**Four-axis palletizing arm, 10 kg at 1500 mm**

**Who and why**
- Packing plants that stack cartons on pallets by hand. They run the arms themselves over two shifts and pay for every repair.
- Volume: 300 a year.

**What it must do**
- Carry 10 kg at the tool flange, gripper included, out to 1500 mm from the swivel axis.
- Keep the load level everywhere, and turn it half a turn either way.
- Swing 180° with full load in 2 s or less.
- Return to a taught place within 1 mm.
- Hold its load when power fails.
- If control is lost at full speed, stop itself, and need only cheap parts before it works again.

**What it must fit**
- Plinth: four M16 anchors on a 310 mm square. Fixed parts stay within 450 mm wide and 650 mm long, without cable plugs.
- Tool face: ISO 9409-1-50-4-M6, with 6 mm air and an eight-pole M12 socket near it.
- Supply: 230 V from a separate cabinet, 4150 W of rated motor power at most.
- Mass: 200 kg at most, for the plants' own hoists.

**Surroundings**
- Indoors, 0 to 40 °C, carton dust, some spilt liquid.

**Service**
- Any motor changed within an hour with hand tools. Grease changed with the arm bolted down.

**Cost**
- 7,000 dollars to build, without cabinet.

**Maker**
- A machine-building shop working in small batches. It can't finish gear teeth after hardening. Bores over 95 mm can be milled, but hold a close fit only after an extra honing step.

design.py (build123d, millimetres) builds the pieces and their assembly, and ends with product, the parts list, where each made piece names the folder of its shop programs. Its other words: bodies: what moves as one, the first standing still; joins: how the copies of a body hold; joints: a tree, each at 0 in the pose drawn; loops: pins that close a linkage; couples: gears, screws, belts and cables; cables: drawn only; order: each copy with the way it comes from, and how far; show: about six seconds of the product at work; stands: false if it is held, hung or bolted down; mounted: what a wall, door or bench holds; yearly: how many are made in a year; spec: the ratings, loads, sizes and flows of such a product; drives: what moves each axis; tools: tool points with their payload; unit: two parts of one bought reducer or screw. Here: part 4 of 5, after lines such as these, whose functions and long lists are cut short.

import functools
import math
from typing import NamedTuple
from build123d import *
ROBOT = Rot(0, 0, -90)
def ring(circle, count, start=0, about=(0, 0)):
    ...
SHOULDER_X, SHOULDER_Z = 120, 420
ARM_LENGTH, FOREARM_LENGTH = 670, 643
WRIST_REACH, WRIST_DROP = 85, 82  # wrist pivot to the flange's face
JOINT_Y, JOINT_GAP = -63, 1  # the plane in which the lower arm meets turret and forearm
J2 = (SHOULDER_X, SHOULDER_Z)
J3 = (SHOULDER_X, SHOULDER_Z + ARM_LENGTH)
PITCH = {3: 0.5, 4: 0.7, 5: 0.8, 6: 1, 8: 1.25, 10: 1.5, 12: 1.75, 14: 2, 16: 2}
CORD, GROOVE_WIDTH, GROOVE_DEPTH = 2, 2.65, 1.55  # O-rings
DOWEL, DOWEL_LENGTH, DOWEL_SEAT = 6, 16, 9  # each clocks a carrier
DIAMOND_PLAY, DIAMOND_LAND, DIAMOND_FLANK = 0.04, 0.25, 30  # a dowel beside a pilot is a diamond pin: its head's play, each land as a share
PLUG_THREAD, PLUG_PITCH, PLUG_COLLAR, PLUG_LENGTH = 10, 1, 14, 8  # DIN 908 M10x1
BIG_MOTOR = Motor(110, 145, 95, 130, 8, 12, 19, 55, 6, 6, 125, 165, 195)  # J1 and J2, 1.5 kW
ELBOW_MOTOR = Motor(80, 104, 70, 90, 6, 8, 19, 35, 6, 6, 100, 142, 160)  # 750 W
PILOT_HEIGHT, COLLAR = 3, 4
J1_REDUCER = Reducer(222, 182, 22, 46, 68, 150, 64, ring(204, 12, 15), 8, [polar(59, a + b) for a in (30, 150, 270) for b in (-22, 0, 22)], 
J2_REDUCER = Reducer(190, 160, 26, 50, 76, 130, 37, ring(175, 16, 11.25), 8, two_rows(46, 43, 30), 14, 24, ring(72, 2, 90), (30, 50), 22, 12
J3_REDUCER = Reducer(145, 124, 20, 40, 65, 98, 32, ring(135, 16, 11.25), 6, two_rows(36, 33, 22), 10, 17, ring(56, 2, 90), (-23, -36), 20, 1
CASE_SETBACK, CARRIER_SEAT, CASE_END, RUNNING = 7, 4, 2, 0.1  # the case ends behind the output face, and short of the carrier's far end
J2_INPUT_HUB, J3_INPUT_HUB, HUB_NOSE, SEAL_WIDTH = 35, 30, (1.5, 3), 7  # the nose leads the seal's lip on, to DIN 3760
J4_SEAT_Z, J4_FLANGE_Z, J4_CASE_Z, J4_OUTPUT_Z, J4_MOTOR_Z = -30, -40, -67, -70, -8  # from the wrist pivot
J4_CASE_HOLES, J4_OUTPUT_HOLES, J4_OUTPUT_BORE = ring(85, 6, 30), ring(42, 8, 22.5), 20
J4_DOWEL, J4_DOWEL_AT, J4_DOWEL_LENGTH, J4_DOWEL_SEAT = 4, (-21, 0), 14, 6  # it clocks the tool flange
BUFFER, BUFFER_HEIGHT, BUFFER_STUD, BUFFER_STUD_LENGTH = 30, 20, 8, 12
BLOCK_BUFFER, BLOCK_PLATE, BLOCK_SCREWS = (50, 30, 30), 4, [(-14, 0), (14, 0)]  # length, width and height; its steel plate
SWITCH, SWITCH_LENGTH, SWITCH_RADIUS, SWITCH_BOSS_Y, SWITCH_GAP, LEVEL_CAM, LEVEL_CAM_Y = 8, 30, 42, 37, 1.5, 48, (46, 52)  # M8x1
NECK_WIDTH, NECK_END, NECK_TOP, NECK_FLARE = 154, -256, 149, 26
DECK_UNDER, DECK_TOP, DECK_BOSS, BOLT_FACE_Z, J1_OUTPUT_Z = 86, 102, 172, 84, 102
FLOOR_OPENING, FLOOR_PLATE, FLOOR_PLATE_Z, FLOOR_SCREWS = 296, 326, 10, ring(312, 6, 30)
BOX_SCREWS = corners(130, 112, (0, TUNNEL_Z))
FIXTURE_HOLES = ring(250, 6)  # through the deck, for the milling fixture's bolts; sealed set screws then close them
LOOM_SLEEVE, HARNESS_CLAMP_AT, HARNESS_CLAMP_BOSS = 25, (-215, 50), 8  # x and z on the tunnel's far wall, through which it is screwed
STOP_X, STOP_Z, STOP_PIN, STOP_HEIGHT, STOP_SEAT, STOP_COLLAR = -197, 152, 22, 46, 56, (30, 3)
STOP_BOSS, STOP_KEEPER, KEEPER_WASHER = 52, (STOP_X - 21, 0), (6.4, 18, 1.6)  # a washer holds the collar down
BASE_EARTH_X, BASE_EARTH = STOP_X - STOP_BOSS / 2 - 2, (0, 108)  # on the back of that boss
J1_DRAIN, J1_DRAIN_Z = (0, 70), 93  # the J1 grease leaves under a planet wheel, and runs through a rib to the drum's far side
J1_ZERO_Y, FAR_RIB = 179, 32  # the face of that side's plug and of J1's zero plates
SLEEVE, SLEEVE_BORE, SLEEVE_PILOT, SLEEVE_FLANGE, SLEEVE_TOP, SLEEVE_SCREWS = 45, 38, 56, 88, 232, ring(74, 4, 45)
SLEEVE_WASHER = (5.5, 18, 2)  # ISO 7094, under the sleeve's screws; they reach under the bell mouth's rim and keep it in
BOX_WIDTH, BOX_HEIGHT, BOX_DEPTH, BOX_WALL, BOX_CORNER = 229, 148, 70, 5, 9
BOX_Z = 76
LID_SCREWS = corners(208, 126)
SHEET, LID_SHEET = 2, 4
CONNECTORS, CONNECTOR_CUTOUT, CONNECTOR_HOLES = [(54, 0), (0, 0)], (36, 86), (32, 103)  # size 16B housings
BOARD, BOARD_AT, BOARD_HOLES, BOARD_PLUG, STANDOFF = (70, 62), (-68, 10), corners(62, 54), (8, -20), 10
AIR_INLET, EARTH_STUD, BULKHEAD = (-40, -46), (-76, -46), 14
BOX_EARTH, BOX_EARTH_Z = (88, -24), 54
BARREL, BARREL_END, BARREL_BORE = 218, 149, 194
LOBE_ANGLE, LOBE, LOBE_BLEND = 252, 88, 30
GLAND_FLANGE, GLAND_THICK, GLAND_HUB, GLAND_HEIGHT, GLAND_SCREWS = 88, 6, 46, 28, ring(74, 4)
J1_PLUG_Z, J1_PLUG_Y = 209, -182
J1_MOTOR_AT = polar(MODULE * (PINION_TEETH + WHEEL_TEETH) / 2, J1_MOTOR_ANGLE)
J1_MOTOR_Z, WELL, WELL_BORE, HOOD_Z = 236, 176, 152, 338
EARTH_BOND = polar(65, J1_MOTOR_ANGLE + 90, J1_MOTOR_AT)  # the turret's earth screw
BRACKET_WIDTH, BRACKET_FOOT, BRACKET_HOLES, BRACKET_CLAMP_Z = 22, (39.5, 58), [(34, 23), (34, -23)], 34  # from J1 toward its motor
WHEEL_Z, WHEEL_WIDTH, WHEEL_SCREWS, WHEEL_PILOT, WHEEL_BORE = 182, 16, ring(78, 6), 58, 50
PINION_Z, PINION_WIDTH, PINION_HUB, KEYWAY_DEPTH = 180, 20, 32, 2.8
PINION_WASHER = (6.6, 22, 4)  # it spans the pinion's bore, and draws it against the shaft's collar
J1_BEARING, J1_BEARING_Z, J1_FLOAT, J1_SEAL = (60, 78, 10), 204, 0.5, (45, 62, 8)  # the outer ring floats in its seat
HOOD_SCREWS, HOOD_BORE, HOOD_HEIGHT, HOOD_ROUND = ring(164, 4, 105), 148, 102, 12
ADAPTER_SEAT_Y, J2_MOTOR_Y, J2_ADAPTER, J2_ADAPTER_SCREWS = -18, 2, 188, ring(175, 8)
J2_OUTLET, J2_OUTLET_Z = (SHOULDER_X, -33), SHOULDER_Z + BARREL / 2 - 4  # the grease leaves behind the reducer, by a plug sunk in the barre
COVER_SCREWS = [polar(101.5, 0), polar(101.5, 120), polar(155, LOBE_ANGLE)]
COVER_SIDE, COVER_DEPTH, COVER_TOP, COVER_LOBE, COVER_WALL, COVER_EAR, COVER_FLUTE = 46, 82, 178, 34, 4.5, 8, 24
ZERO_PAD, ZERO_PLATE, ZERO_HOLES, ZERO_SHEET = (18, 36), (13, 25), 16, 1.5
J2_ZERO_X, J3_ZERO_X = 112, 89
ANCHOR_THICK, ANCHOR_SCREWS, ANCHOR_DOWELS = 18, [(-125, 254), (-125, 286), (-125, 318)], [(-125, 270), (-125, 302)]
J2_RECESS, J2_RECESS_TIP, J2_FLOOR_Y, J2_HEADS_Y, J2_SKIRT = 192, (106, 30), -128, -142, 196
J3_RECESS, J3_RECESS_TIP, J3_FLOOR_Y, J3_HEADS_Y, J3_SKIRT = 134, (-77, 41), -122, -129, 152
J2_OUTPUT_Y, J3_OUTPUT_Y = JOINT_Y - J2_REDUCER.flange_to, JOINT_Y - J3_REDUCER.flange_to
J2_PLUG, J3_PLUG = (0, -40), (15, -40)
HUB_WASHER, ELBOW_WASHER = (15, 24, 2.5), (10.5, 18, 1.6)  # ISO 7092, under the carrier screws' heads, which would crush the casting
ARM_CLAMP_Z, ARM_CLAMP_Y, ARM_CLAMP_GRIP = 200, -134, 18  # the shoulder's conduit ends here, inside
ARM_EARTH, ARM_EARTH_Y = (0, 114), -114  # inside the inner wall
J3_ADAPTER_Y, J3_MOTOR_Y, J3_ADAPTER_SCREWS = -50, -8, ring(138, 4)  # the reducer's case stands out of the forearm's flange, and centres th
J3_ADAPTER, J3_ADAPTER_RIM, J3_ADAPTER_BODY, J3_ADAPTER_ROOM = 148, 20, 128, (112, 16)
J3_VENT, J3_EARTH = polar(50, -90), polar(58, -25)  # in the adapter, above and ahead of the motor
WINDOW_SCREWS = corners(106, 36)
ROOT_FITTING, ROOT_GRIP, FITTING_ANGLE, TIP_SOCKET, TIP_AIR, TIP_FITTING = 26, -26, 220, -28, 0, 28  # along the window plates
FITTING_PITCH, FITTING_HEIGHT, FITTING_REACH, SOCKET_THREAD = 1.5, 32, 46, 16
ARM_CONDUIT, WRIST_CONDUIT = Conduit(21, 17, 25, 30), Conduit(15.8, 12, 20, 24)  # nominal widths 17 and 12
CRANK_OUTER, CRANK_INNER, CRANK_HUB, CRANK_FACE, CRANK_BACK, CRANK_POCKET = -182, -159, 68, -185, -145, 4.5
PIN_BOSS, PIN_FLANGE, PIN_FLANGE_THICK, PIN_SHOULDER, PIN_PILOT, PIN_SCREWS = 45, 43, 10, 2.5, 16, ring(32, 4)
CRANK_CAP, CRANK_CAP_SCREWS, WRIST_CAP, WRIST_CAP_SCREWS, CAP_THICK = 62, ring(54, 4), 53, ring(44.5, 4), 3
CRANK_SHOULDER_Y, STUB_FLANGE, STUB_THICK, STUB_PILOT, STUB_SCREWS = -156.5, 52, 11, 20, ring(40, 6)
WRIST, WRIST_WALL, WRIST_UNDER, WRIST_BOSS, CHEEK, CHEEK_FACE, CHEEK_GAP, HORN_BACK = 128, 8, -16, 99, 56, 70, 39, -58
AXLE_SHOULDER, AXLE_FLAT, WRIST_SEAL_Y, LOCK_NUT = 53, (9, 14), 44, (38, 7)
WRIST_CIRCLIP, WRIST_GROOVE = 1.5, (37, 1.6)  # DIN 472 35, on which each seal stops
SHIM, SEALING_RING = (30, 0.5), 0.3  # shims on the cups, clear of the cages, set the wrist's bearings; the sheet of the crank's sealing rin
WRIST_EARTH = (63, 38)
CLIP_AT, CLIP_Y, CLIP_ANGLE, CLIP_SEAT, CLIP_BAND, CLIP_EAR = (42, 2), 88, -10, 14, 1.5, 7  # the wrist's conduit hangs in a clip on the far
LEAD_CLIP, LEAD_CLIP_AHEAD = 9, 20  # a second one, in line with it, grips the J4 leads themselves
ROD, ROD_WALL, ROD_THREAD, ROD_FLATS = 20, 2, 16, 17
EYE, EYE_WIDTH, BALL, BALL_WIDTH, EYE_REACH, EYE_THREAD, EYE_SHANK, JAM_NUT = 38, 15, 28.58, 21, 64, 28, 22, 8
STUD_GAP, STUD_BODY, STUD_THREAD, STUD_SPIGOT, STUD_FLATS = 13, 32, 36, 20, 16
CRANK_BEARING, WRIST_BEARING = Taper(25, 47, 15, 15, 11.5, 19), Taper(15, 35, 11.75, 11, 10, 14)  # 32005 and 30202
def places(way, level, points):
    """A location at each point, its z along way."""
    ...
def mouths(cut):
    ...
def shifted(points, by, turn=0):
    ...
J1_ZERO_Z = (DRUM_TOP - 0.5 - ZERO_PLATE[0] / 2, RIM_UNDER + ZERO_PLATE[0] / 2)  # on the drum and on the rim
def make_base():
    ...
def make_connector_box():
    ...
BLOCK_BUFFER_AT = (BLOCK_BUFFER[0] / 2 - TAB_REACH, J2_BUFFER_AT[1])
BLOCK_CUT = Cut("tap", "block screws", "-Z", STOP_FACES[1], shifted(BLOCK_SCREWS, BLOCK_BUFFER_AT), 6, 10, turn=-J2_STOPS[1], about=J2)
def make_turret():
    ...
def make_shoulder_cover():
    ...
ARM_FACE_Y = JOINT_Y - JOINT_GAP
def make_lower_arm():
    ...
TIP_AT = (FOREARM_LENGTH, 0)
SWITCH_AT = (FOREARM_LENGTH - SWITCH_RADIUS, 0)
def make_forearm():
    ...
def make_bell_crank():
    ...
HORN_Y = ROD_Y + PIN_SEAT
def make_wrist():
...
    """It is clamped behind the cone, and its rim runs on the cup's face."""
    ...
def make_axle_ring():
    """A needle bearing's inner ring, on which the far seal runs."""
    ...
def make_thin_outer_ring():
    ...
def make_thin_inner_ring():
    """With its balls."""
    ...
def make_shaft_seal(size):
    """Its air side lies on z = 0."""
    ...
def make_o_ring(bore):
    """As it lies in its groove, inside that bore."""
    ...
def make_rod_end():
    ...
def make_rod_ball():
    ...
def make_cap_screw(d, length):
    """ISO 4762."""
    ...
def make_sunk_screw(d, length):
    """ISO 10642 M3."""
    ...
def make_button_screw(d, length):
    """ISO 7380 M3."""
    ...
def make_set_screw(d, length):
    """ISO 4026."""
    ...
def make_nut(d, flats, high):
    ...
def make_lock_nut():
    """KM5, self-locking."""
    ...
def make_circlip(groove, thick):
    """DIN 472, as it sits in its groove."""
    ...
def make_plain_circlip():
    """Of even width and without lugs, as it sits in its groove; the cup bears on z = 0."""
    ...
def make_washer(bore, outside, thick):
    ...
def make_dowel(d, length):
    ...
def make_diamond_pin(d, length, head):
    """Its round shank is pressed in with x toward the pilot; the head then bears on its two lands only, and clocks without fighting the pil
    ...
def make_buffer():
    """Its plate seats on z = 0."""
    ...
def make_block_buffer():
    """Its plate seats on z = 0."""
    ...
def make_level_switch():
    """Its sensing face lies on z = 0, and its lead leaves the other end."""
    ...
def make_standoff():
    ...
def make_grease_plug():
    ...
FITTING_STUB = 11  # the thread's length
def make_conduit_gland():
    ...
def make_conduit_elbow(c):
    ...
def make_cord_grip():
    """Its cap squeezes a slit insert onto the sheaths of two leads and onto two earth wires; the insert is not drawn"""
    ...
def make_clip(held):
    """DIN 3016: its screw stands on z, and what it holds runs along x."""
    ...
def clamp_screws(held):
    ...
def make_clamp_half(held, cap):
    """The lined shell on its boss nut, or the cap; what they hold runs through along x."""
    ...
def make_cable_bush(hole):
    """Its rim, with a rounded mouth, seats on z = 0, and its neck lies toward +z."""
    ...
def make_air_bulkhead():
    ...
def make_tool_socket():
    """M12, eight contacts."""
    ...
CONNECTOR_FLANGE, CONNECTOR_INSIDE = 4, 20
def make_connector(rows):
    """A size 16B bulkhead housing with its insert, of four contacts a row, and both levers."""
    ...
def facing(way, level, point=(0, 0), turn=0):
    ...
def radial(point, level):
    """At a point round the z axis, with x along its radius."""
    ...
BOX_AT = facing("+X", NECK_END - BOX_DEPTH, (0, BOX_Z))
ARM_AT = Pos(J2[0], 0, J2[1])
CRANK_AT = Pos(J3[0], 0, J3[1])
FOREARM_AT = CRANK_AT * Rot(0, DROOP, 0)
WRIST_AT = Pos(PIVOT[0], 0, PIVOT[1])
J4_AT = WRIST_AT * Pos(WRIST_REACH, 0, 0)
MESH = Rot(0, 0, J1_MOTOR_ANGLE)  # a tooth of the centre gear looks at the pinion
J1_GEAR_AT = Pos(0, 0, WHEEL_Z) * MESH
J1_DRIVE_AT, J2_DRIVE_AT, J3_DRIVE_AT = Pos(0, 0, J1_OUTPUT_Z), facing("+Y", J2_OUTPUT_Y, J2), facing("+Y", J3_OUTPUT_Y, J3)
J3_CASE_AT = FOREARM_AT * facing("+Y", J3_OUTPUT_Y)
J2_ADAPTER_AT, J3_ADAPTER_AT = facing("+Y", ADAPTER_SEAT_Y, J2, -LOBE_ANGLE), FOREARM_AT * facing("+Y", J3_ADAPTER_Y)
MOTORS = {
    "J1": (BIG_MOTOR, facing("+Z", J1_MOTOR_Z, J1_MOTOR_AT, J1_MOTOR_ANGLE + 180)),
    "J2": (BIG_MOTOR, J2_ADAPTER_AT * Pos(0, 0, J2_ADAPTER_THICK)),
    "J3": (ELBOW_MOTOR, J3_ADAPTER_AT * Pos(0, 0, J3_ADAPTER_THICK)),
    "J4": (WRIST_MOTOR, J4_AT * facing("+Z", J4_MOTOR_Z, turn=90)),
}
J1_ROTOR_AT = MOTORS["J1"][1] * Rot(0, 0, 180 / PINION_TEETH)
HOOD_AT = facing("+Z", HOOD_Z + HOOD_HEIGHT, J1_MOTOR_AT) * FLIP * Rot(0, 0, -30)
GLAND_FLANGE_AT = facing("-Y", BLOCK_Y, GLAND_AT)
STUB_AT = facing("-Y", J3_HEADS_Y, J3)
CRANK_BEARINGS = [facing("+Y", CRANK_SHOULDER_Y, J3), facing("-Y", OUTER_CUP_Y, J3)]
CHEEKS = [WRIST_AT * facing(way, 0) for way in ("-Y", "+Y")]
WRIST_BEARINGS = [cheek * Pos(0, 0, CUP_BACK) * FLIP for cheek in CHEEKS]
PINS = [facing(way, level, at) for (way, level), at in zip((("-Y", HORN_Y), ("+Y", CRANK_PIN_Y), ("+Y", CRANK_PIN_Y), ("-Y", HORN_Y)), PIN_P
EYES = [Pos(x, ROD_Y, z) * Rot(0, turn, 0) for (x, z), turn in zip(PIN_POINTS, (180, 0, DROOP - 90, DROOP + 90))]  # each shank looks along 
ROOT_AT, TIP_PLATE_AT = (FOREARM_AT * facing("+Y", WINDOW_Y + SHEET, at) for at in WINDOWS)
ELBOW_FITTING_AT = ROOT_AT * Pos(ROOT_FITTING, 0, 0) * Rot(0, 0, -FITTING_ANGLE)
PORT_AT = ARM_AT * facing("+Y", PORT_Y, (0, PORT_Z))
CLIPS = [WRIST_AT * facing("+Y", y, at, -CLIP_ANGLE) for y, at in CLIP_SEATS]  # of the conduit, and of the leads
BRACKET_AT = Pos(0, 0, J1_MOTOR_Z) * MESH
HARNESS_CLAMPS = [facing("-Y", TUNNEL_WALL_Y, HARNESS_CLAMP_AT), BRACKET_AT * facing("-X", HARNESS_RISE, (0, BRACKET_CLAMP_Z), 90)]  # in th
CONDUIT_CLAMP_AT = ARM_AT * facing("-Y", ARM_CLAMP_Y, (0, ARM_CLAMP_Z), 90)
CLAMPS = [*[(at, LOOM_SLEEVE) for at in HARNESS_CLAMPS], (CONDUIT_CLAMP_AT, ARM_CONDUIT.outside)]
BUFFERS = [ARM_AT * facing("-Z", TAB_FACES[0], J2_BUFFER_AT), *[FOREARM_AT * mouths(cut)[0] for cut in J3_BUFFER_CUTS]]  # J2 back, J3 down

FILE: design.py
BLOCK_BUFFER_ON_LUG = mouths(BLOCK_CUT._replace(points=[BLOCK_BUFFER_AT]))[0]
SWITCH_FACE_Y = LEVEL_CAM_Y[0] - SWITCH_GAP
CARRIER_DOWEL_HEAD = DOWEL_LENGTH + 1 - DOWEL_SEAT  # what stands in the carrier
CARRIER_DOWELS = [at * radial(REDUCERS[k].dowel, 1 - DOWEL_SEAT) for k, at in enumerate((J1_DRIVE_AT, J2_DRIVE_AT, J3_DRIVE_AT), 1)]
ZERO_MIDDLE = (ZERO_PLATE[0] + 1) / 2
ZERO_PLATES = [
    facing("+X", SHOULDER_X + J2_ZERO_X, (JOINT_Y + ZERO_MIDDLE, SHOULDER_Z), 180),
    ARM_AT * facing("+X", J2_ZERO_X, (ARM_FACE_Y - ZERO_MIDDLE, 0)),
    ARM_AT * facing("+X", J3_ZERO_X, (ARM_FACE_Y - ZERO_MIDDLE, ARM_LENGTH)),
    FOREARM_AT * facing("+X", J3_ZERO_X, (JOINT_Y + ZERO_MIDDLE, 0), 180),
    *[facing("+Y", J1_ZERO_Y, (0, z), turn) for z, turn in zip(J1_ZERO_Z, (-90, 90))],
]
GREASE_PLUGS = [facing("-Y", J1_PLUG_Y, (0, J1_PLUG_Z)), ARM_AT * facing("-Y", J2_HEADS_Y, J2_PLUG), CRANK_AT * facing("-Y", J3_HEADS_Y, J3_PLUG),  # the inlets of J1, J2 and J3, then their outlets
                facing("+Y", J1_ZERO_Y, (0, J1_DRAIN_Z)), facing("+Z", J2_OUTLET_Z, J2_OUTLET), J3_ADAPTER_AT * facing("+Z", J3_ADAPTER_THICK, J3_VENT)]
EARTH_POINTS = [facing("+Z", J1_MOTOR_Z, EARTH_BOND), J3_ADAPTER_AT * facing("+Z", J3_ADAPTER_THICK, J3_EARTH), WRIST_AT * facing("+Z", J4_MOTOR_Z, WRIST_EARTH),
                facing("-X", BASE_EARTH_X, BASE_EARTH), BOX_AT * facing("-Z", BOX_EARTH_Z, BOX_EARTH), ARM_AT * facing("-Y", ARM_EARTH_Y, ARM_EARTH)]  # turret, forearm, wrist, base, box, lower arm
O_RINGS = {
    "Sleeve O-ring": (SLEEVE_PILOT, Pos(0, 0, BOLT_FACE_Z + SLEEVE_SEAL)),
    "J1 case O-ring": (J1_REDUCER.body, J1_DRIVE_AT * Pos(0, 0, case_seal(J1_REDUCER))),
    "J2 case O-ring": (J2_REDUCER.body, J2_DRIVE_AT * Pos(0, 0, case_seal(J2_REDUCER))),
    "J3 case O-ring": (J3_REDUCER.body, J3_DRIVE_AT * Pos(0, 0, case_seal(J3_REDUCER))),
    "J2 adapter O-ring": (J2_REDUCER.body, J2_ADAPTER_AT * Pos(0, 0, -ADAPTER_SPIGOT / 2)),
    "J3 adapter O-ring": (J3_ADAPTER_GROOVE, J3_ADAPTER_AT * Pos(0, 0, GROOVE_WIDTH / 2)),
    "Stub axle O-ring": (STUB_PILOT, STUB_AT * Pos(0, 0, -STUB_SPIGOT / 2)),
}


def heads(frames, way, level, points):
    frames = frames if isinstance(frames, list) else [frames]
    return [frame * place for frame in frames for place in places(way, level, points)]


def motor_screws(axis, length):
    motor, at = MOTORS[axis]
    return motor.screw, length, heads(at, "+Z", motor.flange, ring(motor.circle, 4, 45))


def end_screw(axis, length, grip):
    motor, at = MOTORS[axis]
    return motor.end_screw, length, heads(at, "-Z", -motor.shaft_length - 1 - grip, [(0, 0)])


# Every screw of the drives and pivots goes in with medium thread locker; the carriers' take 65 (J1), 115 (J2) and 40 N m (J3).
# Liquid gasket closes the reducers' output faces, the input gears' screws and the J1 and J4 mounting faces; neither is drawn
SCREWS = {  # size, length, and where each head bears
    "Box screw": (6, 16, heads(BOX_AT, "-Z", BOX_DEPTH - BOX_WALL - 1, shifted(BOX_SCREWS, (0, -BOX_Z)))),
    "Plate screw": (5, 12, heads(BOX_AT, "-Z", -LID_SHEET, LID_SCREWS)),
    "Connector screw": (4, 8, heads(BOX_AT, "-Z", -LID_SHEET - CONNECTOR_FLANGE, CONNECTOR_SCREWS)),
    "Battery lid screw": (4, 8, heads(BOX_AT, "-Z", -2 * LID_SHEET, BATTERY_LID_SCREWS)),
    "Board screw": (3, 6, heads(BOX_AT, "+Z", STANDOFF - LID_SHEET + BOARD_SHEET.thick, BOARD_POSTS)),
    "Earth stud": (5, 16, heads(BOX_AT, "+Z", 0, [EARTH_STUD])),

    "Earth screw": (5, 10, heads(EARTH_POINTS, "+Z", 1, [(0, 0)])),
    "Harness screw": (6, 14, places("+Y", NECK_WIDTH / 2 - 2, [HARNESS_CLAMP_AT])),
    "Keeper screw": (6, 12, places("+Z", STOP_Z + KEEPER_WASHER[2], [STOP_KEEPER])),
    "Bracket screw": (5, 10, heads(BRACKET_AT, "+Z", SHEET, BRACKET_HOLES)),
    "Bracket clamp screw": (6, 8, heads(HARNESS_CLAMPS[1], "-Z", -SHEET, [(0, 0)])),
    "Arm clamp screw": (6, 25, heads(CONDUIT_CLAMP_AT, "-Z", -ARM_CLAMP_GRIP, [(0, 0)])),
    "Clamp cap screw": (5, 8, [head for at, held in CLAMPS for head in heads(at, "+Z", clamp_rise(held) + CLAMP_EARS[1], clamp_screws(held))]),
    "Clip screw": (5, 10, heads(CLIPS, "+Z", CLIP_BAND, [(0, 0)])),
    "Block screw": (6, 12, heads(BLOCK_BUFFER_ON_LUG, "+Z", BLOCK_PLATE, BLOCK_SCREWS)),
    "Floor plate screw": (5, 10, places("-Z", FLOOR_PLATE_Z - SHEET, FLOOR_SCREWS)),
    "Sleeve screw": (5, 20, places("-Z", BOLT_FACE_Z - SLEEVE_THICK - SLEEVE_WASHER[2], SLEEVE_SCREWS)),
    "J1 carrier screw": (10, 35, places("-Z", BOLT_FACE_Z, J1_REDUCER.output_holes)),
    "J1 case screw": (8, 40, heads(J1_DRIVE_AT, "-Z", J1_REDUCER.flange_from, J1_REDUCER.case_holes)),
    "Gear screw": (6, 20, heads(J1_GEAR_AT, "+Z", WHEEL_WIDTH - 6, WHEEL_SCREWS)),
    "J1 motor screw": motor_screws("J1", 25),
    "J1 end screw": end_screw("J1", 16, PINION_WASHER[2]),
    "Hood screw": (4, 10, places("+Z", HOOD_Z + SHEET, shifted(HOOD_SCREWS, J1_MOTOR_AT))),
    "J2 case screw": (8, 40, heads(J2_DRIVE_AT, "-Z", J2_REDUCER.flange_from, J2_REDUCER.case_holes)),
    "J2 adapter screw": (6, 30, heads(J2_ADAPTER_AT, "+Z", J2_ADAPTER_THICK, J2_ADAPTER_SCREWS)),
    "J2 motor screw": motor_screws("J2", 25),
    "J2 end screw": end_screw("J2", 25, INPUT_FLOOR),
    "Cover screw": (4, 16, places("+Y", BARREL_END + COVER_EAR, shifted(COVER_SCREWS, J2))),
    "Gland screw": (5, 14, heads(GLAND_FLANGE_AT, "+Z", GLAND_THICK - 2, GLAND_SCREWS)),
    "Anchor screw": (10, 30, places("-Y", HORN_Y + 10, ANCHOR_SCREWS)),
    "J2 carrier screw": (14, 50, heads(ARM_AT, "-Y", J2_HEADS_Y - HUB_WASHER[2], J2_REDUCER.output_holes)),
    "J3 carrier screw": (10, 40, heads(CRANK_AT, "-Y", J3_HEADS_Y - ELBOW_WASHER[2], J3_REDUCER.output_holes)),
    "Stub axle screw": (5, 16, heads(STUB_AT, "+Z", STUB_THICK - 5.5, STUB_SCREWS)),
    "J3 case screw": (6, 30, heads(J3_CASE_AT, "-Z", J3_REDUCER.flange_from, J3_REDUCER.case_holes)),
    "J3 adapter screw": (5, 30, heads(J3_ADAPTER_AT, "+Z", J3_ADAPTER_RIM, J3_ADAPTER_SCREWS)),
    "J3 motor screw": motor_screws("J3", 20),
    "J3 end screw": end_screw("J3", 25, INPUT_FLOOR),
    "Window screw": (4, 8, heads([ROOT_AT, TIP_PLATE_AT], "+Z", 0, WINDOW_SCREWS)),
    "J4 case screw": (5, 16, heads(J4_AT, "-Z", J4_FLANGE_Z + J4_CASE_SUNK, J4_CASE_HOLES)),
    "J4 motor screw": motor_screws("J4", 16),
    "J4 end screw": end_screw("J4", 16, 5),
    "Flange screw": (4, 16, heads(J4_AT, "-Z", 4.5 - WRIST_DROP, J4_OUTPUT_HOLES)),
    "Pin screw": (4, 16, heads(PINS, "+Z", PIN_FLANGE_THICK - 4.5, PIN_SCREWS)),
    "Eye screw": (8, 16, heads(PINS, "+Z", PIN_END + 2, [(0, 0)])),
}
CAP_SCREWS = heads(CRANK_AT, "-Y", CRANK_FACE - CAP_THICK, CRANK_CAP_SCREWS) + heads(CHEEKS, "+Z", CHEEK_FACE + CAP_THICK, WRIST_CAP_SCREWS)
ZERO_SCREWS = heads(ZERO_PLATES, "+Z", ZERO_SHEET, ZERO_PLATE_SHEET.holes[0][1])


def placed(where, piece):
    return [ROBOT * at * piece for at in where]


def screws(name):
    size, length, where = SCREWS[name]
    return placed(where, make_cap_screw(size, length))


def motor_part(axis, make):
    motor, at = MOTORS[axis]
    return ROBOT * at * make(motor)


def o_ring(name):
    bore, at = O_RINGS[name]
    return ROBOT * at * make_o_ring(bore)


if __name__ == "__main__":
    assembly = Compound(children=[
        ROBOT * make_base(),  # Base-1
        ROBOT * Pos(0, 0, FLOOR_PLATE_Z - SHEET) * make_floor_plate(),  # Floor plate-1
        ROBOT * Pos(STOP_X, 0, STOP_Z) * make_stop_pin(),  # Stop pin-1
        ROBOT * facing("+Z", STOP_Z, STOP_KEEPER) * make_washer(*KEEPER_WASHER),  # Keeper washer-1
        ROBOT * Pos(0, 0, BOLT_FACE_Z) * make_cable_sleeve(),  # Cable sleeve-1
        ROBOT * Pos(0, 0, BOLT_FACE_Z + LOOM_GUIDE_Z) * make_loom_guide(),  # Loom guide-1
        *placed(places("-Z", BOLT_FACE_Z - SLEEVE_THICK, SLEEVE_SCREWS), make_washer(*SLEEVE_WASHER)),  # Sleeve washer
        ROBOT * facing("-Z", SLEEVE_TOP) * make_cable_bush(SLEEVE_BORE),  # Sleeve bush-1
        *placed(places("+Z", DECK_TOP, FIXTURE_HOLES), make_set_screw(8, DECK_TOP - DECK_UNDER)),  # Deck plug
        ROBOT * BOX_AT * make_connector_box(),  # Connector box-1
        ROBOT * BOX_AT * Pos(0, 0, -LID_SHEET) * make_connector_plate(),  # Connector plate-1
        *placed(heads(BOX_AT, "-Z", -LID_SHEET, CONNECTORS[:1]), make_connector(8)),  # Power connector
        *placed(heads(BOX_AT, "-Z", -LID_SHEET, CONNECTORS[1:]), make_connector(10)),  # Signal connector
        ROBOT * BOX_AT * Pos(*BOARD_AT, -2 * LID_SHEET) * make_battery_lid(),  # Battery lid-1
        *placed(heads(BOX_AT, "+Z", -LID_SHEET, BOARD_POSTS), make_standoff()),  # Standoff
        ROBOT * BOX_AT * Pos(*BOARD_AT, STANDOFF - LID_SHEET) * make_battery_board(),  # Battery board-1
        *placed([BOX_AT * facing("-Z", -LID_SHEET, EARTH_STUD), *EARTH_POINTS], make_washer(5.3, 10, 1)),  # Earth washer
        ROBOT * BOX_AT * facing("-Z", -LID_SHEET - 1, EARTH_STUD) * make_nut(5, 8, 4.7),  # Earth nut-1
        *placed(HARNESS_CLAMPS, make_clamp_half(LOOM_SLEEVE, False)),  # Harness clamp
        *placed(HARNESS_CLAMPS, make_clamp_half(LOOM_SLEEVE, True)),  # Harness clamp cap
        ROBOT * CONDUIT_CLAMP_AT * make_clamp_half(ARM_CONDUIT.outside, False),  # Conduit clamp-1
        ROBOT * CONDUIT_CLAMP_AT * make_clamp_half(ARM_CONDUIT.outside, True),  # Conduit clamp cap-1
        ROBOT * BRACKET_AT * make_harness_bracket(),  # Harness bracket-1
        *placed([BOX_AT * facing("-Z", -LID_SHEET, AIR_INLET), TIP_PLATE_AT * Pos(TIP_AIR, 0, 0) * Rot(0, 0, 30)], make_air_bulkhead()),  # Air bulkhead
        *placed([BOX_AT * facing("+Z", 0, AIR_INLET), TIP_PLATE_AT * facing("-Z", -SHEET, (TIP_AIR, 0), 30)], make_nut(BULKHEAD, 17, 4)),  # Bulkhead nut
        ROBOT * make_turret(),  # Turret-1
        ROBOT * J1_DRIVE_AT * make_reducer_case(1),  # J1 reducer case-1
        ROBOT * J1_DRIVE_AT * make_reducer_carrier(1),  # J1 reducer carrier-1
        ROBOT * J1_DRIVE_AT * make_reducer_discs(1),  # J1 cycloid discs-1
        ROBOT * J1_DRIVE_AT * MESH * make_hollow_input(),  # J1 input gear-1
        ROBOT * J1_GEAR_AT * make_centre_gear(),  # Centre gear-1
        ROBOT * Pos(0, 0, J1_BEARING_Z) * make_thin_outer_ring(),  # Gear bearing outer ring-1
        ROBOT * Pos(0, 0, J1_BEARING_Z) * make_thin_inner_ring(),  # Gear bearing inner ring-1
        ROBOT * facing("-Z", J1_BEARING_Z + J1_BEARING[2] + 3 + J1_SEAL[2]) * make_shaft_seal(J1_SEAL),  # Sleeve seal-1
        ROBOT * J1_ROTOR_AT * Pos(0, 0, PINION_Z - J1_MOTOR_Z) * make_pinion(),  # Pinion-1
        ROBOT * J1_ROTOR_AT * Pos(0, 0, PINION_Z - J1_MOTOR_Z - PINION_WASHER[2]) * make_washer(*PINION_WASHER),  # Pinion washer-1
        ROBOT * J1_ROTOR_AT * make_motor_rotor(BIG_MOTOR),  # J1 rotor-1
        motor_part("J1", make_motor_housing),  # J1 motor housing-1
        motor_part("J1", make_motor_stator),  # J1 stator-1
        motor_part("J1", make_motor_brake),  # J1 brake-1
        motor_part("J1", make_motor_encoder),  # J1 encoder-1
        motor_part("J2", make_motor_housing),  # J2 motor housing-1
        motor_part("J2", make_motor_stator),  # J2 stator-1
        motor_part("J2", make_motor_brake),  # J2 brake-1
        motor_part("J2", make_motor_encoder),  # J2 encoder-1
        motor_part("J2", make_motor_rotor),  # J2 rotor-1
        motor_part("J3", make_motor_housing),  # J3 motor housing-1
        motor_part("J3", make_motor_stator),  # J3 stator-1
        motor_part("J3", make_motor_brake),  # J3 brake-1
        motor_part("J3", make_motor_encoder),  # J3 encoder-1
        motor_part("J3", make_motor_rotor),  # J3 rotor-1
        motor_part("J4", make_motor_housing),  # J4 motor housing-1
        motor_part("J4", make_motor_stator),  # J4 stator-1
        motor_part("J4", make_motor_brake),  # J4 brake-1
        motor_part("J4", make_motor_encoder),  # J4 encoder-1
        motor_part("J4", make_motor_rotor),  # J4 rotor-1
        ROBOT * HOOD_AT * make_motor_hood(),  # Motor hood-1
        ROBOT * GLAND_FLANGE_AT * make_gland_flange(),  # Gland flange-1
        *placed([GLAND_FLANGE_AT * Pos(0, 0, GLAND_HEIGHT), PORT_AT], make_conduit_gland()),  # Conduit gland
        ROBOT * GLAND_FLANGE_AT * Pos(0, 0, GLAND_PROFILE.start) * make_cable_bush(GLAND_BORE),  # Cable bush-1
        ROBOT * make_rod_anchor(),  # Rod anchor-1
        *placed(places("+Y", HORN_Y + 1, ANCHOR_DOWELS), make_dowel(6, 32)),  # Anchor dowel
        ROBOT * J2_DRIVE_AT * make_reducer_case(2),  # J2 reducer case-1
        ROBOT * J2_DRIVE_AT * make_reducer_carrier(2),  # J2 reducer carrier-1
        ROBOT * J2_DRIVE_AT * make_reducer_discs(2),  # J2 cycloid discs-1
        ROBOT * J2_DRIVE_AT * Rot(0, 0, -LOBE_ANGLE) * make_input_gear(J2_REDUCER, BIG_MOTOR, J2_INPUT_HUB, J2_MOTOR_Y - J2_OUTPUT_Y),  # J2 input gear-1
        ROBOT * J2_ADAPTER_AT * make_shoulder_adapter(),  # Shoulder adapter-1
        ROBOT * MOTORS["J2"][1] * facing("-Z", -PILOT_HEIGHT - 2) * make_shaft_seal(J2_SEAL),  # J2 input seal-1
        ROBOT * Pos(J2[0], BARREL_END, J2[1]) * make_shoulder_cover(),  # Shoulder cover-1
        ROBOT * ARM_AT * make_lower_arm(),  # Lower arm-1
        *placed(heads(ARM_AT, "-Y", J2_HEADS_Y, J2_REDUCER.output_holes), make_washer(*HUB_WASHER)),  # Hub washer
        *placed(heads(CRANK_AT, "-Y", J3_HEADS_Y, J3_REDUCER.output_holes), make_washer(*ELBOW_WASHER)),  # Elbow washer
        *placed(CARRIER_DOWELS, make_diamond_pin(DOWEL, DOWEL_LENGTH, CARRIER_DOWEL_HEAD)),  # Carrier dowel
        *placed(BUFFERS, make_buffer()),  # Buffer
        ROBOT * BLOCK_BUFFER_ON_LUG * make_block_buffer(),  # Block buffer-1
        ROBOT * J3_CASE_AT * make_reducer_case(3),  # J3 reducer case-1
        ROBOT * J3_DRIVE_AT * make_reducer_carrier(3),  # J3 reducer carrier-1
        ROBOT * J3_DRIVE_AT * make_reducer_discs(3),  # J3 cycloid discs-1
        ROBOT * J3_CASE_AT * make_input_gear(J3_REDUCER, ELBOW_MOTOR, J3_INPUT_HUB, J3_MOTOR_Y - J3_OUTPUT_Y),  # J3 input gear-1
        ROBOT * J3_ADAPTER_AT * make_elbow_adapter(),  # Elbow adapter-1
        ROBOT * MOTORS["J3"][1] * facing("-Z", -PILOT_HEIGHT - 2) * make_shaft_seal(J3_SEAL),  # J3 input seal-1
        ROBOT * FOREARM_AT * make_forearm(),  # Forearm-1
        ROBOT * ROOT_AT * Pos(0, 0, -SHEET) * make_root_plate(),  # Root plate-1
        ROBOT * TIP_PLATE_AT * Pos(0, 0, -SHEET) * make_tip_plate(),  # Tip plate-1
        ROBOT * ELBOW_FITTING_AT * make_conduit_elbow(ARM_CONDUIT),  # Conduit elbow-1
        ROBOT * ROOT_AT * Pos(ROOT_GRIP, 0, 0) * Rot(0, 0, 30) * make_cord_grip(),  # Cord grip-1
        *placed([ROOT_AT * facing("-Z", -SHEET, (x, 0), 30) for x in (ROOT_FITTING, ROOT_GRIP)], make_nut(ARM_CONDUIT.thread, ARM_CONDUIT.nut, 3.5)),  # Conduit nut
        ROBOT * TIP_PLATE_AT * Pos(TIP_FITTING, 0, 0) * make_conduit_elbow(WRIST_CONDUIT),  # Tip elbow-1
        ROBOT * TIP_PLATE_AT * facing("-Z", -SHEET, (TIP_FITTING, 0), 30) * make_nut(WRIST_CONDUIT.thread, WRIST_CONDUIT.nut, 3),  # Tip nut-1
        ROBOT * CLIPS[0] * make_clip(WRIST_CONDUIT.outside),  # Conduit clip-1
        ROBOT * CLIPS[1] * make_clip(LEAD_CLIP),  # Lead clip-1
        ROBOT * FOREARM_AT * facing("+Y", SWITCH_FACE_Y, SWITCH_AT) * make_level_switch(),  # Level switch-1
        ROBOT * FOREARM_AT * facing("+Y", SWITCH_BOSS_Y, SWITCH_AT, 30) * make_nut(SWITCH, 13, 4),  # Switch nut-1
        ROBOT * TIP_PLATE_AT * Pos(TIP_SOCKET, 0, 0) * make_tool_socket(),  # Tool socket-1
        ROBOT * TIP_PLATE_AT * facing("-Z", -SHEET, (TIP_SOCKET, 0)) * make_nut(SOCKET_THREAD, 19, 2.8),  # Socket nut-1
        ROBOT * STUB_AT * make_stub_axle(),  # Stub axle-1
        *placed(CRANK_BEARINGS, make_taper_cup(CRANK_BEARING)),  # Crank bearing cup
        *placed(CRANK_BEARINGS, make_taper_cone(CRANK_BEARING)),  # Crank bearing cone
        ROBOT * CRANK_BEARINGS[0] * make_sealing_ring(),  # Sealing ring-1
        *placed(CRANK_BEARINGS, make_plain_circlip()),  # Circlip
        ROBOT * STUB_AT * Pos(0, 0, STUB_NUT) * make_lock_nut(),  # Lock nut-1
        ROBOT * CRANK_AT * make_bell_crank(),  # Bell crank-1
        ROBOT * facing("-Y", CRANK_FACE, J3) * make_crank_cap(),  # Crank cap-1
        ROBOT * FOREARM_AT * facing("+Y", 0, TIP_AT, 90) * make_wrist_axle(),  # Wrist axle-1
        ROBOT * FOREARM_AT * facing("+Y", 0, TIP_AT) * make_axle_ring(),  # Axle ring-1
        ROBOT * FOREARM_AT * facing("-Z", -AXLE_FLAT[0] - 16, TIP_AT) * make_set_screw(8, 16),  # Axle set screw-1
        ROBOT * WRIST_AT * make_wrist(),  # Wrist-1
        *placed(WRIST_BEARINGS, make_taper_cup(WRIST_BEARING)),  # Wrist bearing cup
        *placed(WRIST_BEARINGS, make_taper_cone(WRIST_BEARING)),  # Wrist bearing cone
        *placed(heads(CHEEKS, "-Z", WRIST_SEAL_Y, [(0, 0)]), make_circlip(WRIST_GROOVE, WRIST_CIRCLIP)),  # Wrist circlip
        *placed(heads(CHEEKS, "+Z", WRIST_SEAL_Y, [(0, 0)]), make_shaft_seal(WRIST_SEAL)),  # Wrist seal
        *placed(heads(CHEEKS, "+Z", CUP_BACK, [(0, 0)]), make_washer(SHIM[0], WRIST_BEARING.outside - 0.1, SHIM[1])),  # Wrist shim
        *placed(heads(CHEEKS, "+Z", CHEEK_FACE, [(0, 0)]), make_wrist_cap()),  # Wrist cap
        ROBOT * J4_AT * make_wave_case(),  # J4 reducer case-1
        ROBOT * J4_AT * make_wave_output(),  # J4 flexspline-1
        ROBOT * J4_AT * Rot(0, 0, 90) * make_wave_generator(),  # J4 wave generator-1
        ROBOT * J4_AT * Pos(0, 0, -WRIST_DROP) * make_tool_flange(),  # Tool flange-1
        ROBOT * J4_AT * radial(J4_DOWEL_AT, J4_OUTPUT_Z + J4_DOWEL_SEAT - J4_DOWEL_LENGTH) * make_diamond_pin(J4_DOWEL, J4_DOWEL_LENGTH, J4_DOWEL_SEAT),  # Flange dowel-1
        *placed(PINS, make_rod_pin()),  # Rod pin
        *placed(heads(PINS, "+Z", PIN_END, [(0, 0)]), make_washer(8.4, 24, 2)),  # Eye washer
        *placed(EYES[::2], make_rod_end()),  # Right rod end
        *placed(EYES[1::2], make_rod_end()),  # Left rod end
        *placed(EYES[::2], make_rod_ball()),  # Right rod ball
        *placed(EYES[1::2], make_rod_ball()),  # Left rod ball
        *placed(heads(EYES[::2], "-Z", -EYE_REACH, [(0, 0)]), make_nut(ROD_THREAD, 24, JAM_NUT)),  # Right jam nut
        *placed(heads(EYES[1::2], "-Z", -EYE_REACH, [(0, 0)]), make_nut(ROD_THREAD, 24, JAM_NUT)),  # Left jam nut
        *placed(heads(EYES[::2], "+Z", -EYE_REACH - STUD_GAP, [(0, 0)]), make_rod_stud()),  # Right stud
        *placed(heads(EYES[1::2], "+Z", -EYE_REACH - STUD_GAP, [(0, 0)]), make_rod_stud()),  # Left stud
        ROBOT * EYES[0] * facing("-Z", -TUBE_END) * make_rear_tube(),  # Rear tube-1
        ROBOT * EYES[2] * facing("-Z", -TUBE_END) * make_upper_tube(),  # Upper tube-1

        *placed(ZERO_PLATES, make_zero_plate()),  # Zero plate
        *placed(ZERO_SCREWS, make_button_screw(3, 6)),  # Zero screw
        *placed(CAP_SCREWS, make_sunk_screw(3, 10)),  # Cap screw
        *placed(GREASE_PLUGS, make_grease_plug()),  # Grease plug
        o_ring("Sleeve O-ring"),  # Sleeve O-ring-1
        o_ring("J1 case O-ring"),  # J1 case O-ring-1
        o_ring("J2 case O-ring"),  # J2 case O-ring-1
        o_ring("J3 case O-ring"),  # J3 case O-ring-1
        o_ring("J2 adapter O-ring"),  # J2 adapter O-ring-1
        o_ring("J3 adapter O-ring"),  # J3 adapter O-ring-1
        o_ring("Stub axle O-ring"),  # Stub axle O-ring-1
        *screws("Box screw"),  # Box screw
        *screws("Plate screw"),  # Plate screw
        *screws("Connector screw"),  # Connector screw
        *screws("Battery lid screw"),  # Battery lid screw
        *screws("Board screw"),  # Board screw
        *screws("Earth stud"),  # Earth stud
        *screws("Earth screw"),  # Earth screw
        *screws("Harness screw"),  # Harness screw
        *screws("Keeper screw"),  # Keeper screw
        *screws("Bracket screw"),  # Bracket screw
        *screws("Bracket clamp screw"),  # Bracket clamp screw
        *screws("Arm clamp screw"),  # Arm clamp screw
        *screws("Clamp cap screw"),  # Clamp cap screw
        *screws("Clip screw"),  # Clip screw
        *screws("Block screw"),  # Block screw
        *screws("Floor plate screw"),  # Floor plate screw
        *screws("Sleeve screw"),  # Sleeve screw
        *screws("J1 carrier screw"),  # J1 carrier screw
        *screws("J1 case screw"),  # J1 case screw
        *screws("Gear screw"),  # Gear screw
        *screws("J1 motor screw"),  # J1 motor screw
        *screws("J1 end screw"),  # J1 end screw
        *screws("Hood screw"),  # Hood screw
        *screws("J2 case screw"),  # J2 case screw
        *screws("J2 adapter screw"),  # J2 adapter screw
        *screws("J2 motor screw"),  # J2 motor screw
        *screws("J2 end screw"),  # J2 end screw
        *screws("Cover screw"),  # Cover screw
        *screws("Gland screw"),  # Gland screw
        *screws("Anchor screw"),  # Anchor screw
        *screws("J2 carrier screw"),  # J2 carrier screw
        *screws("J3 carrier screw"),  # J3 carrier screw
        *screws("Stub axle screw"),  # Stub axle screw
        *screws("J3 case screw"),  # J3 case screw
        *screws("J3 adapter screw"),  # J3 adapter screw
        *screws("J3 motor screw"),  # J3 motor screw
        *screws("J3 end screw"),  # J3 end screw
        *screws("Window screw"),  # Window screw
        *screws("J4 case screw"),  # J4 case screw
        *screws("J4 motor screw"),  # J4 motor screw
        *screws("J4 end screw"),  # J4 end screw
        *screws("Flange screw"),  # Flange screw
        *screws("Pin screw"),  # Pin screw
        *screws("Eye screw"),  # Eye screw
    ])


# ======== The product
def world(x, y, z):
    return [y, -x, z]


def point(at, *offset):
    return world(*[round(v, 2) for v in (at * Pos(*offset)).position])


def each(name, first=1, last=None):
    return [f"{name}-{k}" for k in range(first, (last or (len(SCREWS[name][2]) if name in SCREWS else first)) + 1)]


def every(*names):
    return [copy for name in names for copy in each(name)]


def thread(d, start, end, male=False, pitch=0, at=(0, 0), **more):
    return {"male": male, "d": d, "pitch": pitch or PITCH[d], "from": [*at, start], "to": [*at, end], **more}


def made(folder, material, finish, **more):
    return {"folder": folder, "material": material, "finish": finish, **more}


def bought(name, material, finish, grams, *threads, **more):
    return {"bought": name, "material": material, "finish": finish, "grams": grams, **({"threads": list(threads)} if threads else {}), **more}


def diamond_pin(d, length, head, grams):
    return bought(f"diamond locating dowel pin {d} m6 x {length}, head {d - DIAMOND_PLAY:g} x {head}, hardened and ground", "steel", GROUND, grams)


BLUE, DARK, BLACKENED, GROUND, POLISHED = "#0088ff paint", "#463c05 paint", "blackened steel", "ground steel", "polished stainless steel"
SERVOS = {  # each with its mass in grams
    "J1": ("AC servo motor 110 flange, 230 V 1.5 kW, 4.8 N m at 3000 rpm, with shaft seal, thermal protector, 24 V brake and 17-bit absolute encoder", 6500),
    "J2": ("AC servo motor 110 flange, 230 V 1.5 kW, 4.8 N m at 3000 rpm, with shaft seal, thermal protector, 24 V brake and 17-bit absolute encoder", 6500),
    "J3": ("AC servo motor 80 flange, 230 V 750 W, 2.4 N m at 3000 rpm, with shaft seal, thermal protector, 24 V brake and 17-bit absolute encoder", 3300),
    "J4": ("AC servo motor 60 flange, 230 V 400 W, 1.27 N m at 3000 rpm, with shaft seal, thermal protector, 24 V brake and 17-bit absolute encoder", 1700),
}
CYCLOIDS = {
    "J1": ("hollow cycloidal reducer, size 50C, 32.54 to 1, 490 N m", 14600, J1_REDUCER),
    "J2": ("cycloidal reducer, size 40E, 121 to 1, 412 N m", 9300, J2_REDUCER),
    "J3": ("cycloidal reducer, size 20E, 121 to 1, 167 N m", 4700, J3_REDUCER),
}
WAVE = "strain wave reducer, housed unit size 20 with crossed roller bearing, 50 to 1, 25 N m"
THIN = "thin section ball bearing 61812, 60 x 78 x 10, radial, 11.4 kN"
TAPERS = {"Crank": ("taper roller bearing 32005, 25 x 47 x 15", 36, 74), "Wrist": ("taper roller bearing 30202, 15 x 35 x 11.75", 16, 34)}


def servo_pieces(axis):
    (name, grams), motor = SERVOS[axis], MOTORS[axis][0]
    return {
        f"{axis} motor housing": bought(name, "aluminium", DARK, round(0.22 * grams)),
        f"{axis} stator": bought(name, "electrical steel and copper", "copper", round(0.38 * grams)),
        f"{axis} rotor": bought(name, "steel and magnets", GROUND, round(0.22 * grams), thread(motor.end_screw, -motor.shaft_length, 16 - motor.shaft_length)),
        f"{axis} brake": bought(name, "steel", BLACKENED, round(0.15 * grams)),
        f"{axis} encoder": bought(name, "aluminium", DARK, round(0.03 * grams)),
    }


def reducer_pieces(axis):
    name, grams, r = CYCLOIDS[axis]
    gear_screws = [thread(6, WHEEL_Z - J1_OUTPUT_Z, r.length + RUNNING, at=at) for at in WHEEL_SCREWS] * (axis == "J1")
    return {
        f"{axis} reducer case": bought(name, "alloy steel", BLACKENED, round(0.45 * grams)),
        f"{axis} reducer carrier": bought(name, "alloy steel", GROUND, round(0.33 * grams), *[thread(r.output_screw, 0, r.output_thread, at=at) for at in r.output_holes]),
        f"{axis} cycloid discs": bought(name, "bearing steel", GROUND, round(0.16 * grams)),
        f"{axis} input gear": bought(name, "alloy steel", GROUND, round(0.06 * grams), *gear_screws),
    }


def rod_pieces(side):
    hand = side.lower()
    name = f"rod end ISO 12240-4 series K, bore 16, female M16 {hand}-hand"
    return {
        f"{side} stud": made(f"{hand}_stud", "stainless steel 304", POLISHED, threads=[thread(ROD_THREAD, 4, STUD_THREAD, True, hand=hand)]),
        f"{side} rod end": bought(name, "zinc steel", "zinc steel", 156.8, thread(ROD_THREAD, -EYE_REACH, EYE_THREAD - EYE_REACH, hand=hand)),
        f"{side} rod ball": bought(name, "bearing steel", "chrome", 53.2),
        f"{side} jam nut": bought(f"thin nut DIN 439, M16 {hand}-hand", "zinc steel", "zinc steel", 18, thread(ROD_THREAD, 0, JAM_NUT, hand=hand)),
    }


def fitting(name, conduit, grams):
    return bought(name, "PA6", "#463c05 plastic", grams, thread(conduit.thread, 0, -FITTING_STUB, True, FITTING_PITCH))


def clamp_pieces(name, held, grams):
    sold, rise = f"rubber-lined two-screw pipe clamp, {held - 3} to {held} mm, with M6 boss nut", clamp_rise(held)
    ears = [thread(5, rise, rise - CLAMP_EARS[0], at=at) for at in clamp_screws(held)]
    return {name: bought(sold, "zinc steel and EPDM", "zinc steel", grams[0], thread(6, 0, HARNESS_CLAMP_BOSS), *ears), f"{name} cap": bought(sold, "zinc steel and EPDM", "zinc steel", grams[1])}


def seal(size, grams):
    return bought("rotary shaft seal {} x {} x {}, type A, nbr".format(*size), "rubber", "black rubber", grams)


# The foundry delivers the A356 castings heat treated to T6 and the base stress relieved; the shop has no furnace step for either
pieces = {
    "Base": made("base", "cast iron", DARK),
    "Floor plate": made("floor_plate", "steel DC01", "zinc steel"),
    "Stop pin": made("stop_pin", "structural steel S355", BLACKENED),
    "Cable sleeve": made("cable_sleeve", "aluminium 6061-T6", "anodised aluminium"),
    "Loom guide": made("loom_guide", "acetal (POM)", "black plastic"),
    "Connector box": made("connector_box", "aluminium A356", DARK),
    "Connector plate": made("connector_plate", "steel DC01", DARK),
    "Battery lid": made("battery_lid", "steel DC01", DARK),
    "Battery board": made("battery_board", "FR4", "green"),
    "Turret": made("turret", "ductile iron", BLUE),
    "Centre gear": made("centre_gear", "case-hardening steel 16MnCr5", GROUND),
    "Pinion": made("pinion", "case-hardening steel 16MnCr5", GROUND),
    "Motor hood": made("motor_hood", "aluminium 3003-H14", DARK),
    "Harness bracket": made("harness_bracket", "steel DC01", "zinc steel"),
    "Gland flange": made("gland_flange", "aluminium 6061-T6", DARK),
    "Rod anchor": made("rod_anchor", "mild steel S235", DARK),
    "Shoulder adapter": made("shoulder_adapter", "aluminium 6061-T6", "aluminium"),
    "Shoulder cover": made("shoulder_cover", "aluminium A356", DARK),
    "Lower arm": made("lower_arm", "aluminium A356", BLUE),
    "Elbow adapter": made("elbow_adapter", "aluminium 6061-T6", "aluminium"),
    "Forearm": made("forearm", "aluminium A356", BLUE),
    "Root plate": made("root_plate", "steel DC01", BLUE),
    "Tip plate": made("tip_plate", "steel DC01", BLUE),
    "Stub axle": made("stub_axle", "alloy steel 42CrMo4", BLACKENED),
    "Bell crank": made("bell_crank", "aluminium A356", BLUE),
    "Crank cap": made("crank_cap", "aluminium 6061-T6", DARK),
    "Wrist axle": made("wrist_axle", "alloy steel 42CrMo4", GROUND),
    "Wrist": made("wrist", "aluminium A356", BLUE),
    "Wrist cap": made("wrist_cap", "aluminium 6061-T6", DARK),
    "Tool flange": made("tool_flange", "steel C45", BLACKENED),
    "Rod pin": made("rod_pin", "alloy steel 42CrMo4", BLACKENED),
    "Rear tube": made("rear_tube", "stainless steel 304", POLISHED),
    "Upper tube": made("upper_tube", "stainless steel 304", POLISHED),
    "Zero plate": made("zero_plate", "stainless steel 304", POLISHED),
    **rod_pieces("Right"),
    **rod_pieces("Left"),
    **{name: piece for axis in SERVOS for name, piece in servo_pieces(axis).items()},
    **{name: piece for axis in CYCLOIDS for name, piece in reducer_pieces(axis).items()},
    "J4 reducer case": bought(WAVE, "steel", BLUE, 750),
    "J4 flexspline": bought(WAVE, "alloy steel", GROUND, 290, *[thread(4, J4_OUTPUT_Z, J4_OUTPUT_Z + 10, at=at) for at in J4_OUTPUT_HOLES]),
    "J4 wave generator": bought(WAVE, "bearing steel", GROUND, 160),
    "Gear bearing outer ring": bought(THIN, "bearing steel", GROUND, 48.6),
    "Gear bearing inner ring": bought(THIN, "bearing steel", GROUND, 54.6),
    **{f"{place} bearing {part}": bought(name, "bearing steel 100Cr6", GROUND, grams) for place, (name, *masses) in TAPERS.items() for part, grams in zip(("cup", "cone"), masses)},
    "Sleeve seal": seal(J1_SEAL, 25),
    "J2 input seal": seal(J2_SEAL, 18),
    "J3 input seal": seal(J3_SEAL, 16),
    "Wrist seal": seal(WRIST_SEAL, 10),
    **{name: bought(f"O-ring {round(bore - 4)} x {CORD}, NBR 70", "rubber NBR", "black rubber", round(bore / 80, 1)) for name, (bore, _) in O_RINGS.items()},
    "Sealing ring": bought("metal sealing ring for taper roller bearing 32005, 25 x 46 x 3.7", "zinc steel", "zinc steel", 3.4),
    "Wrist shim": bought("shim ring for bearing outer rings, 30 x 35, 0.1 to 1 thick, picked for no end play", "spring steel", GROUND, 1),
    "Hub washer": bought("small washer ISO7092 M14, 24 x 2.5, 300 HV", "steel", BLACKENED, 5.4),
    "Elbow washer": bought("small washer ISO7092 M10, 18 x 1.6, 300 HV", "steel", BLACKENED, 2.1),
    "Sleeve washer": bought("extra large washer ISO7094 M5, 18 x 2", "steel", "zinc steel", 3.6),
    "Keeper washer": bought("large or penny washer ISO7093 M6, 18 x 1.6, zinc steel", "steel", "zinc steel", 2.8),
    "Axle ring": bought("inner ring IR 20 x 25 x 17, hardened and ground, with lead chamfers", "bearing steel 100Cr6", GROUND, 21),
    "Buffer": bought("polyurethane stop buffer 30 x 20, 90 Shore A, on a steel plate with an M8 x 12 stud", "TPU", "black rubber", 30, thread(BUFFER_STUD, 0, -BUFFER_STUD_LENGTH, True)),
    "Block buffer": bought("polyurethane stop buffer 50 x 30 x 30, 90 Shore A, on a steel plate, counterbored for two M6", "TPU", "black rubber", 85),
    "Level switch": bought("inductive proximity switch M8x1 x 30, 24 V 0.2 A, 3 mm on all metals, closed while it sees metal", "brass", "nickel", 12, thread(SWITCH, 0, -SWITCH_LENGTH, True, 1)),
    "Switch nut": bought("hex lock nut M8x1, 13 across flats, 4 high", "brass", "nickel", 3, thread(SWITCH, 0, 4, pitch=1)),
    "Circlip": bought("internal retaining ring without lugs, 47 x 1.75, 4.25 wide, for a DIN 472 groove", "spring steel", BLACKENED, 7.6, flexible=True),
    "Wrist circlip": bought("internal retaining ring DIN 472, 35 x 1.5", "spring steel", BLACKENED, 3.4, flexible=True),
    "Lock nut": bought("self-locking slotted nut KM5, M25x1.5", "steel", "zinc steel", 28, thread(25, 0, LOCK_NUT[1], pitch=1.5)),
    "Grease plug": bought("screw plug M10x1 with captive NBR seal ISO 9974-2, steel, hexagon socket 5", "mild steel S235", BLACKENED, 7.3, thread(PLUG_THREAD, -1.5, -PLUG_LENGTH, True, PLUG_PITCH)),
    "Power connector": bought("heavy-duty connector, size 16B bulkhead housing, 32 contacts and earth, 500 V 16 A", "aluminium and polycarbonate", "grey paint", 290),
    "Signal connector": bought("heavy-duty connector, size 16B bulkhead housing, 40 contacts, 250 V 10 A", "aluminium and polycarbonate", "grey paint", 290),
    "Standoff": bought("brass spacer M3, 10 long, with a stud of 4", "brass", "brass", 2.1, thread(3, 0, -LID_SHEET, True), thread(3, STANDOFF, STANDOFF - 6)),
    "Air bulkhead": bought("push-in bulkhead union, 6 mm tube, M14x1, 10 bar", "brass", "nickel", 24, thread(BULKHEAD, 0, -16, True, 1)),
    "Bulkhead nut": bought("hex lock nut M14x1, 17 across flats", "brass", "nickel", 3, thread(BULKHEAD, 0, 4, pitch=1)),
    "Tool socket": bought("M12 panel socket, 8 poles, 30 V 2 A", "brass", "nickel", 21, thread(SOCKET_THREAD, 0, -15, True, 1.5)),
    "Socket nut": bought("hex lock nut M16x1.5, 19 across flats, 2.8 high", "brass", "nickel", 2.8, thread(SOCKET_THREAD, 0, 2.8, pitch=1.5)),
    "Conduit gland": fitting("two-part straight conduit fitting M25x1.5, for slit conduit of nominal width 17", ARM_CONDUIT, 20),
    "Conduit elbow": fitting("two-part elbow conduit fitting M25x1.5, for slit conduit of nominal width 17", ARM_CONDUIT, 36),
    "Tip elbow": fitting("two-part elbow conduit fitting M20x1.5, for slit conduit of nominal width 12", WRIST_CONDUIT, 18),
    "Cord grip": fitting("split cable gland M25x1.5, with a slit insert for four leads", ARM_CONDUIT, 16),
    "Conduit nut": bought("hex lock nut M25x1.5, 30 across flats, 3.5 high", "brass", "nickel", 8, thread(ARM_CONDUIT.thread, 0, 3.5, pitch=FITTING_PITCH)),
    "Tip nut": bought("hex lock nut M20x1.5, 24 across flats, 3 high", "brass", "nickel", 4.7, thread(WRIST_CONDUIT.thread, 0, 3, pitch=FITTING_PITCH)),
    "Conduit clip": bought("lined P-clip DIN 3016, 16 x 12, for M5", "zinc steel and EPDM", "zinc steel", 8),
    "Lead clip": bought("lined P-clip DIN 3016, 9 x 12, for M5", "zinc steel and EPDM", "zinc steel", 6),
    "Sleeve bush": bought("ribbed push-in bushing for a 38 mm hole, 33 inside", "PA6", "black plastic", 6),
    "Cable bush": bought("ribbed push-in bushing for a 30 mm hole, 25 inside", "PA6", "black plastic", 4),  # its ribs are not drawn
    **clamp_pieces("Harness clamp", LOOM_SLEEVE, (26, 14)),
    **clamp_pieces("Conduit clamp", ARM_CONDUIT.outside, (24, 12)),
    "Earth washer": bought("toothed lock washer DIN6798 A5.3", "spring steel", "zinc steel", 0.3),
    "Pinion washer": bought("shaft end washer for M6, 22 x 4, hardened to 45 HRC", "steel", BLACKENED, 10.9),
    "Eye washer": bought("large or penny washer ISO7093 M8, 24 x 2, zinc steel", "steel", "zinc steel", 6.2),
    "Anchor dowel": {"bought": "ISO2338 6x32"},
    "Carrier dowel": diamond_pin(DOWEL, DOWEL_LENGTH, CARRIER_DOWEL_HEAD, 3.2),
    "Flange dowel": diamond_pin(J4_DOWEL, J4_DOWEL_LENGTH, J4_DOWEL_SEAT, 1.2),
    "Earth nut": {"bought": "ISO4032 M5"},
    "Axle set screw": {"bought": "ISO4026 M8x16", "finish": BLACKENED},
    "Deck plug": {"bought": "ISO4026 M8x16", "finish": BLACKENED},
    "Zero screw": {"bought": "ISO7380 M3x6", "finish": "stainless steel"},
    "Cap screw": {"bought": "ISO10642 M3x10", "finish": BLACKENED},
    **{name: {"bought": f"ISO4762 M{size}x{length}", "finish": "zinc steel" if name in ("Eye screw", "Earth stud", "Earth screw") else BLACKENED} for name, (size, length, _) in SCREWS.items()},
}


def servo(axis, rotor=True):
    return every(*[f"{axis} {part}" for part in ("motor housing", "stator", "brake", "encoder") + ("rotor",) * rotor])


def reducer(axis):
    return every(*[f"{axis} {part}" for part in ("reducer case", "reducer carrier", "cycloid discs", "input gear")])


def rod_of(pin):
    """The hand of the rod end on that pin, and the number of its rod."""
    return ("Right", "Left")[(pin - 1) % 2], (pin + 1) // 2


def pin_set(pin):
    side, rod = rod_of(pin)
    return [f"Rod pin-{pin}", f"{side} rod ball-{rod}", f"Eye washer-{pin}", f"Eye screw-{pin}", *each("Pin screw", 4 * pin - 3, 4 * pin)]


def zero_set(k):
    return [f"Zero plate-{k}", *each("Zero screw", 2 * k - 1, 2 * k)]


def earth_set(k):
    return [f"Earth washer-{k + 1}", f"Earth screw-{k}"]


def clamp_set(k):
    """Shell, cap and both screws: of the loom in base and turret, and of the shoulder's conduit."""
    name, copy = ("Harness clamp", k) if k < 3 else ("Conduit clamp", 1)
    return [f"{name}-{copy}", f"{name} cap-{copy}", *each("Clamp cap screw", 2 * k - 1, 2 * k)]


def rod_set(rod, tube):
    return [tube, *[f"{side} {part}-{rod}" for side in ("Right", "Left") for part in ("stud", "jam nut", "rod end")]]


bodies = {
    "base": ["Base-1"],
    "turret": [*every("Turret", "J1 reducer case", "J1 case screw", "J1 case O-ring", "Gear bearing outer ring", "Sleeve seal", "J1 motor screw", "Motor hood", "Hood screw", "Gland flange", "Gland screw",
                      "Conduit gland", "Cable bush", "Rod anchor", "Anchor screw", "J2 reducer case", "J2 case screw", "J2 case O-ring", "Shoulder adapter", "J2 adapter screw", "J2 adapter O-ring", "J2 input seal",
                      "J2 motor screw", "Shoulder cover", "Cover screw", "Grease plug", "Harness bracket", "Bracket screw", "Bracket clamp screw", "Block buffer", "Block screw"), *clamp_set(2), "Grease plug-5", *zero_set(6),
               *earth_set(1), *each("Anchor dowel", 1, 2), *servo("J1", False), *servo("J2", False), *pin_set(1), *zero_set(1)],
    "lower arm": [*every("Lower arm", "J2 reducer carrier", "J2 cycloid discs", "J2 carrier screw", "J3 reducer carrier", "J3 cycloid discs", "J3 carrier screw", "Stub axle", "Stub axle O-ring", "Stub axle screw", "Lock nut"),
                  "Sealing ring-1", *each("Hub washer", 1, 6), *each("Crank bearing cone", 1, 2), *each("Grease plug", 2, 3), *zero_set(2), *zero_set(3),
                  *each("Elbow washer", 1, 6), *each("Carrier dowel", 2, 3), "Buffer-1", *clamp_set(3), "Arm clamp screw-1", "Conduit gland-2", *earth_set(6)],
    "forearm": [*every("Forearm", "J3 reducer case", "J3 case screw", "J3 case O-ring", "Elbow adapter", "J3 adapter screw", "J3 adapter O-ring", "J3 input seal", "J3 motor screw", "Root plate", "Tip plate",
                       "Window screw", "Conduit elbow", "Cord grip", "Tip elbow", "Tip nut", "Tool socket", "Socket nut", "Wrist axle", "Axle ring", "Axle set screw", "Level switch", "Switch nut"),
                "Air bulkhead-2", "Bulkhead nut-2", "Grease plug-6", *earth_set(2), *each("Conduit nut", 1, 2), *each("Buffer", 2, 3), *each("Wrist bearing cone", 1, 2), *servo("J3", False), *zero_set(4)],
    "crank": [*every("Bell crank", "Crank cap"), *each("Circlip", 1, 2), *each("Crank bearing cup", 1, 2), *each("Cap screw", 1, 4), *pin_set(2), *pin_set(3)],
    "wrist": [*every("Wrist", "J4 reducer case", "J4 case screw", "J4 motor screw", "Conduit clip", "Lead clip", "Clip screw"), *each("Wrist bearing cup", 1, 2), *each("Wrist seal", 1, 2), *each("Wrist cap", 1, 2), *each("Cap screw", 5, 12),
              *each("Wrist shim", 1, 2), *each("Wrist circlip", 1, 2), *earth_set(3), *servo("J4", False), *pin_set(4)],
    "flange": every("Tool flange", "J4 flexspline", "Flange screw", "Flange dowel"),
    "rear rod": rod_set(1, "Rear tube-1"),
    "upper rod": rod_set(2, "Upper tube-1"),
    "centre gear": every("Centre gear", "J1 input gear", "Gear screw", "Gear bearing inner ring"),
    "J1 rotor": every("J1 rotor", "Pinion", "Pinion washer", "J1 end screw"),
    "J2 rotor": every("J2 rotor", "J2 input gear", "J2 end screw"),
    "J3 rotor": every("J3 rotor", "J3 input gear", "J3 end screw"),
    "J4 rotor": every("J4 rotor", "J4 wave generator", "J4 end screw"),
}

ABOVE, BELOW, NEAR, FAR, AHEAD, BEHIND = world(0, 0, 1), world(0, 0, -1), world(0, -1, 0), world(0, 1, 0), world(1, 0, 0), world(-1, 0, 0)
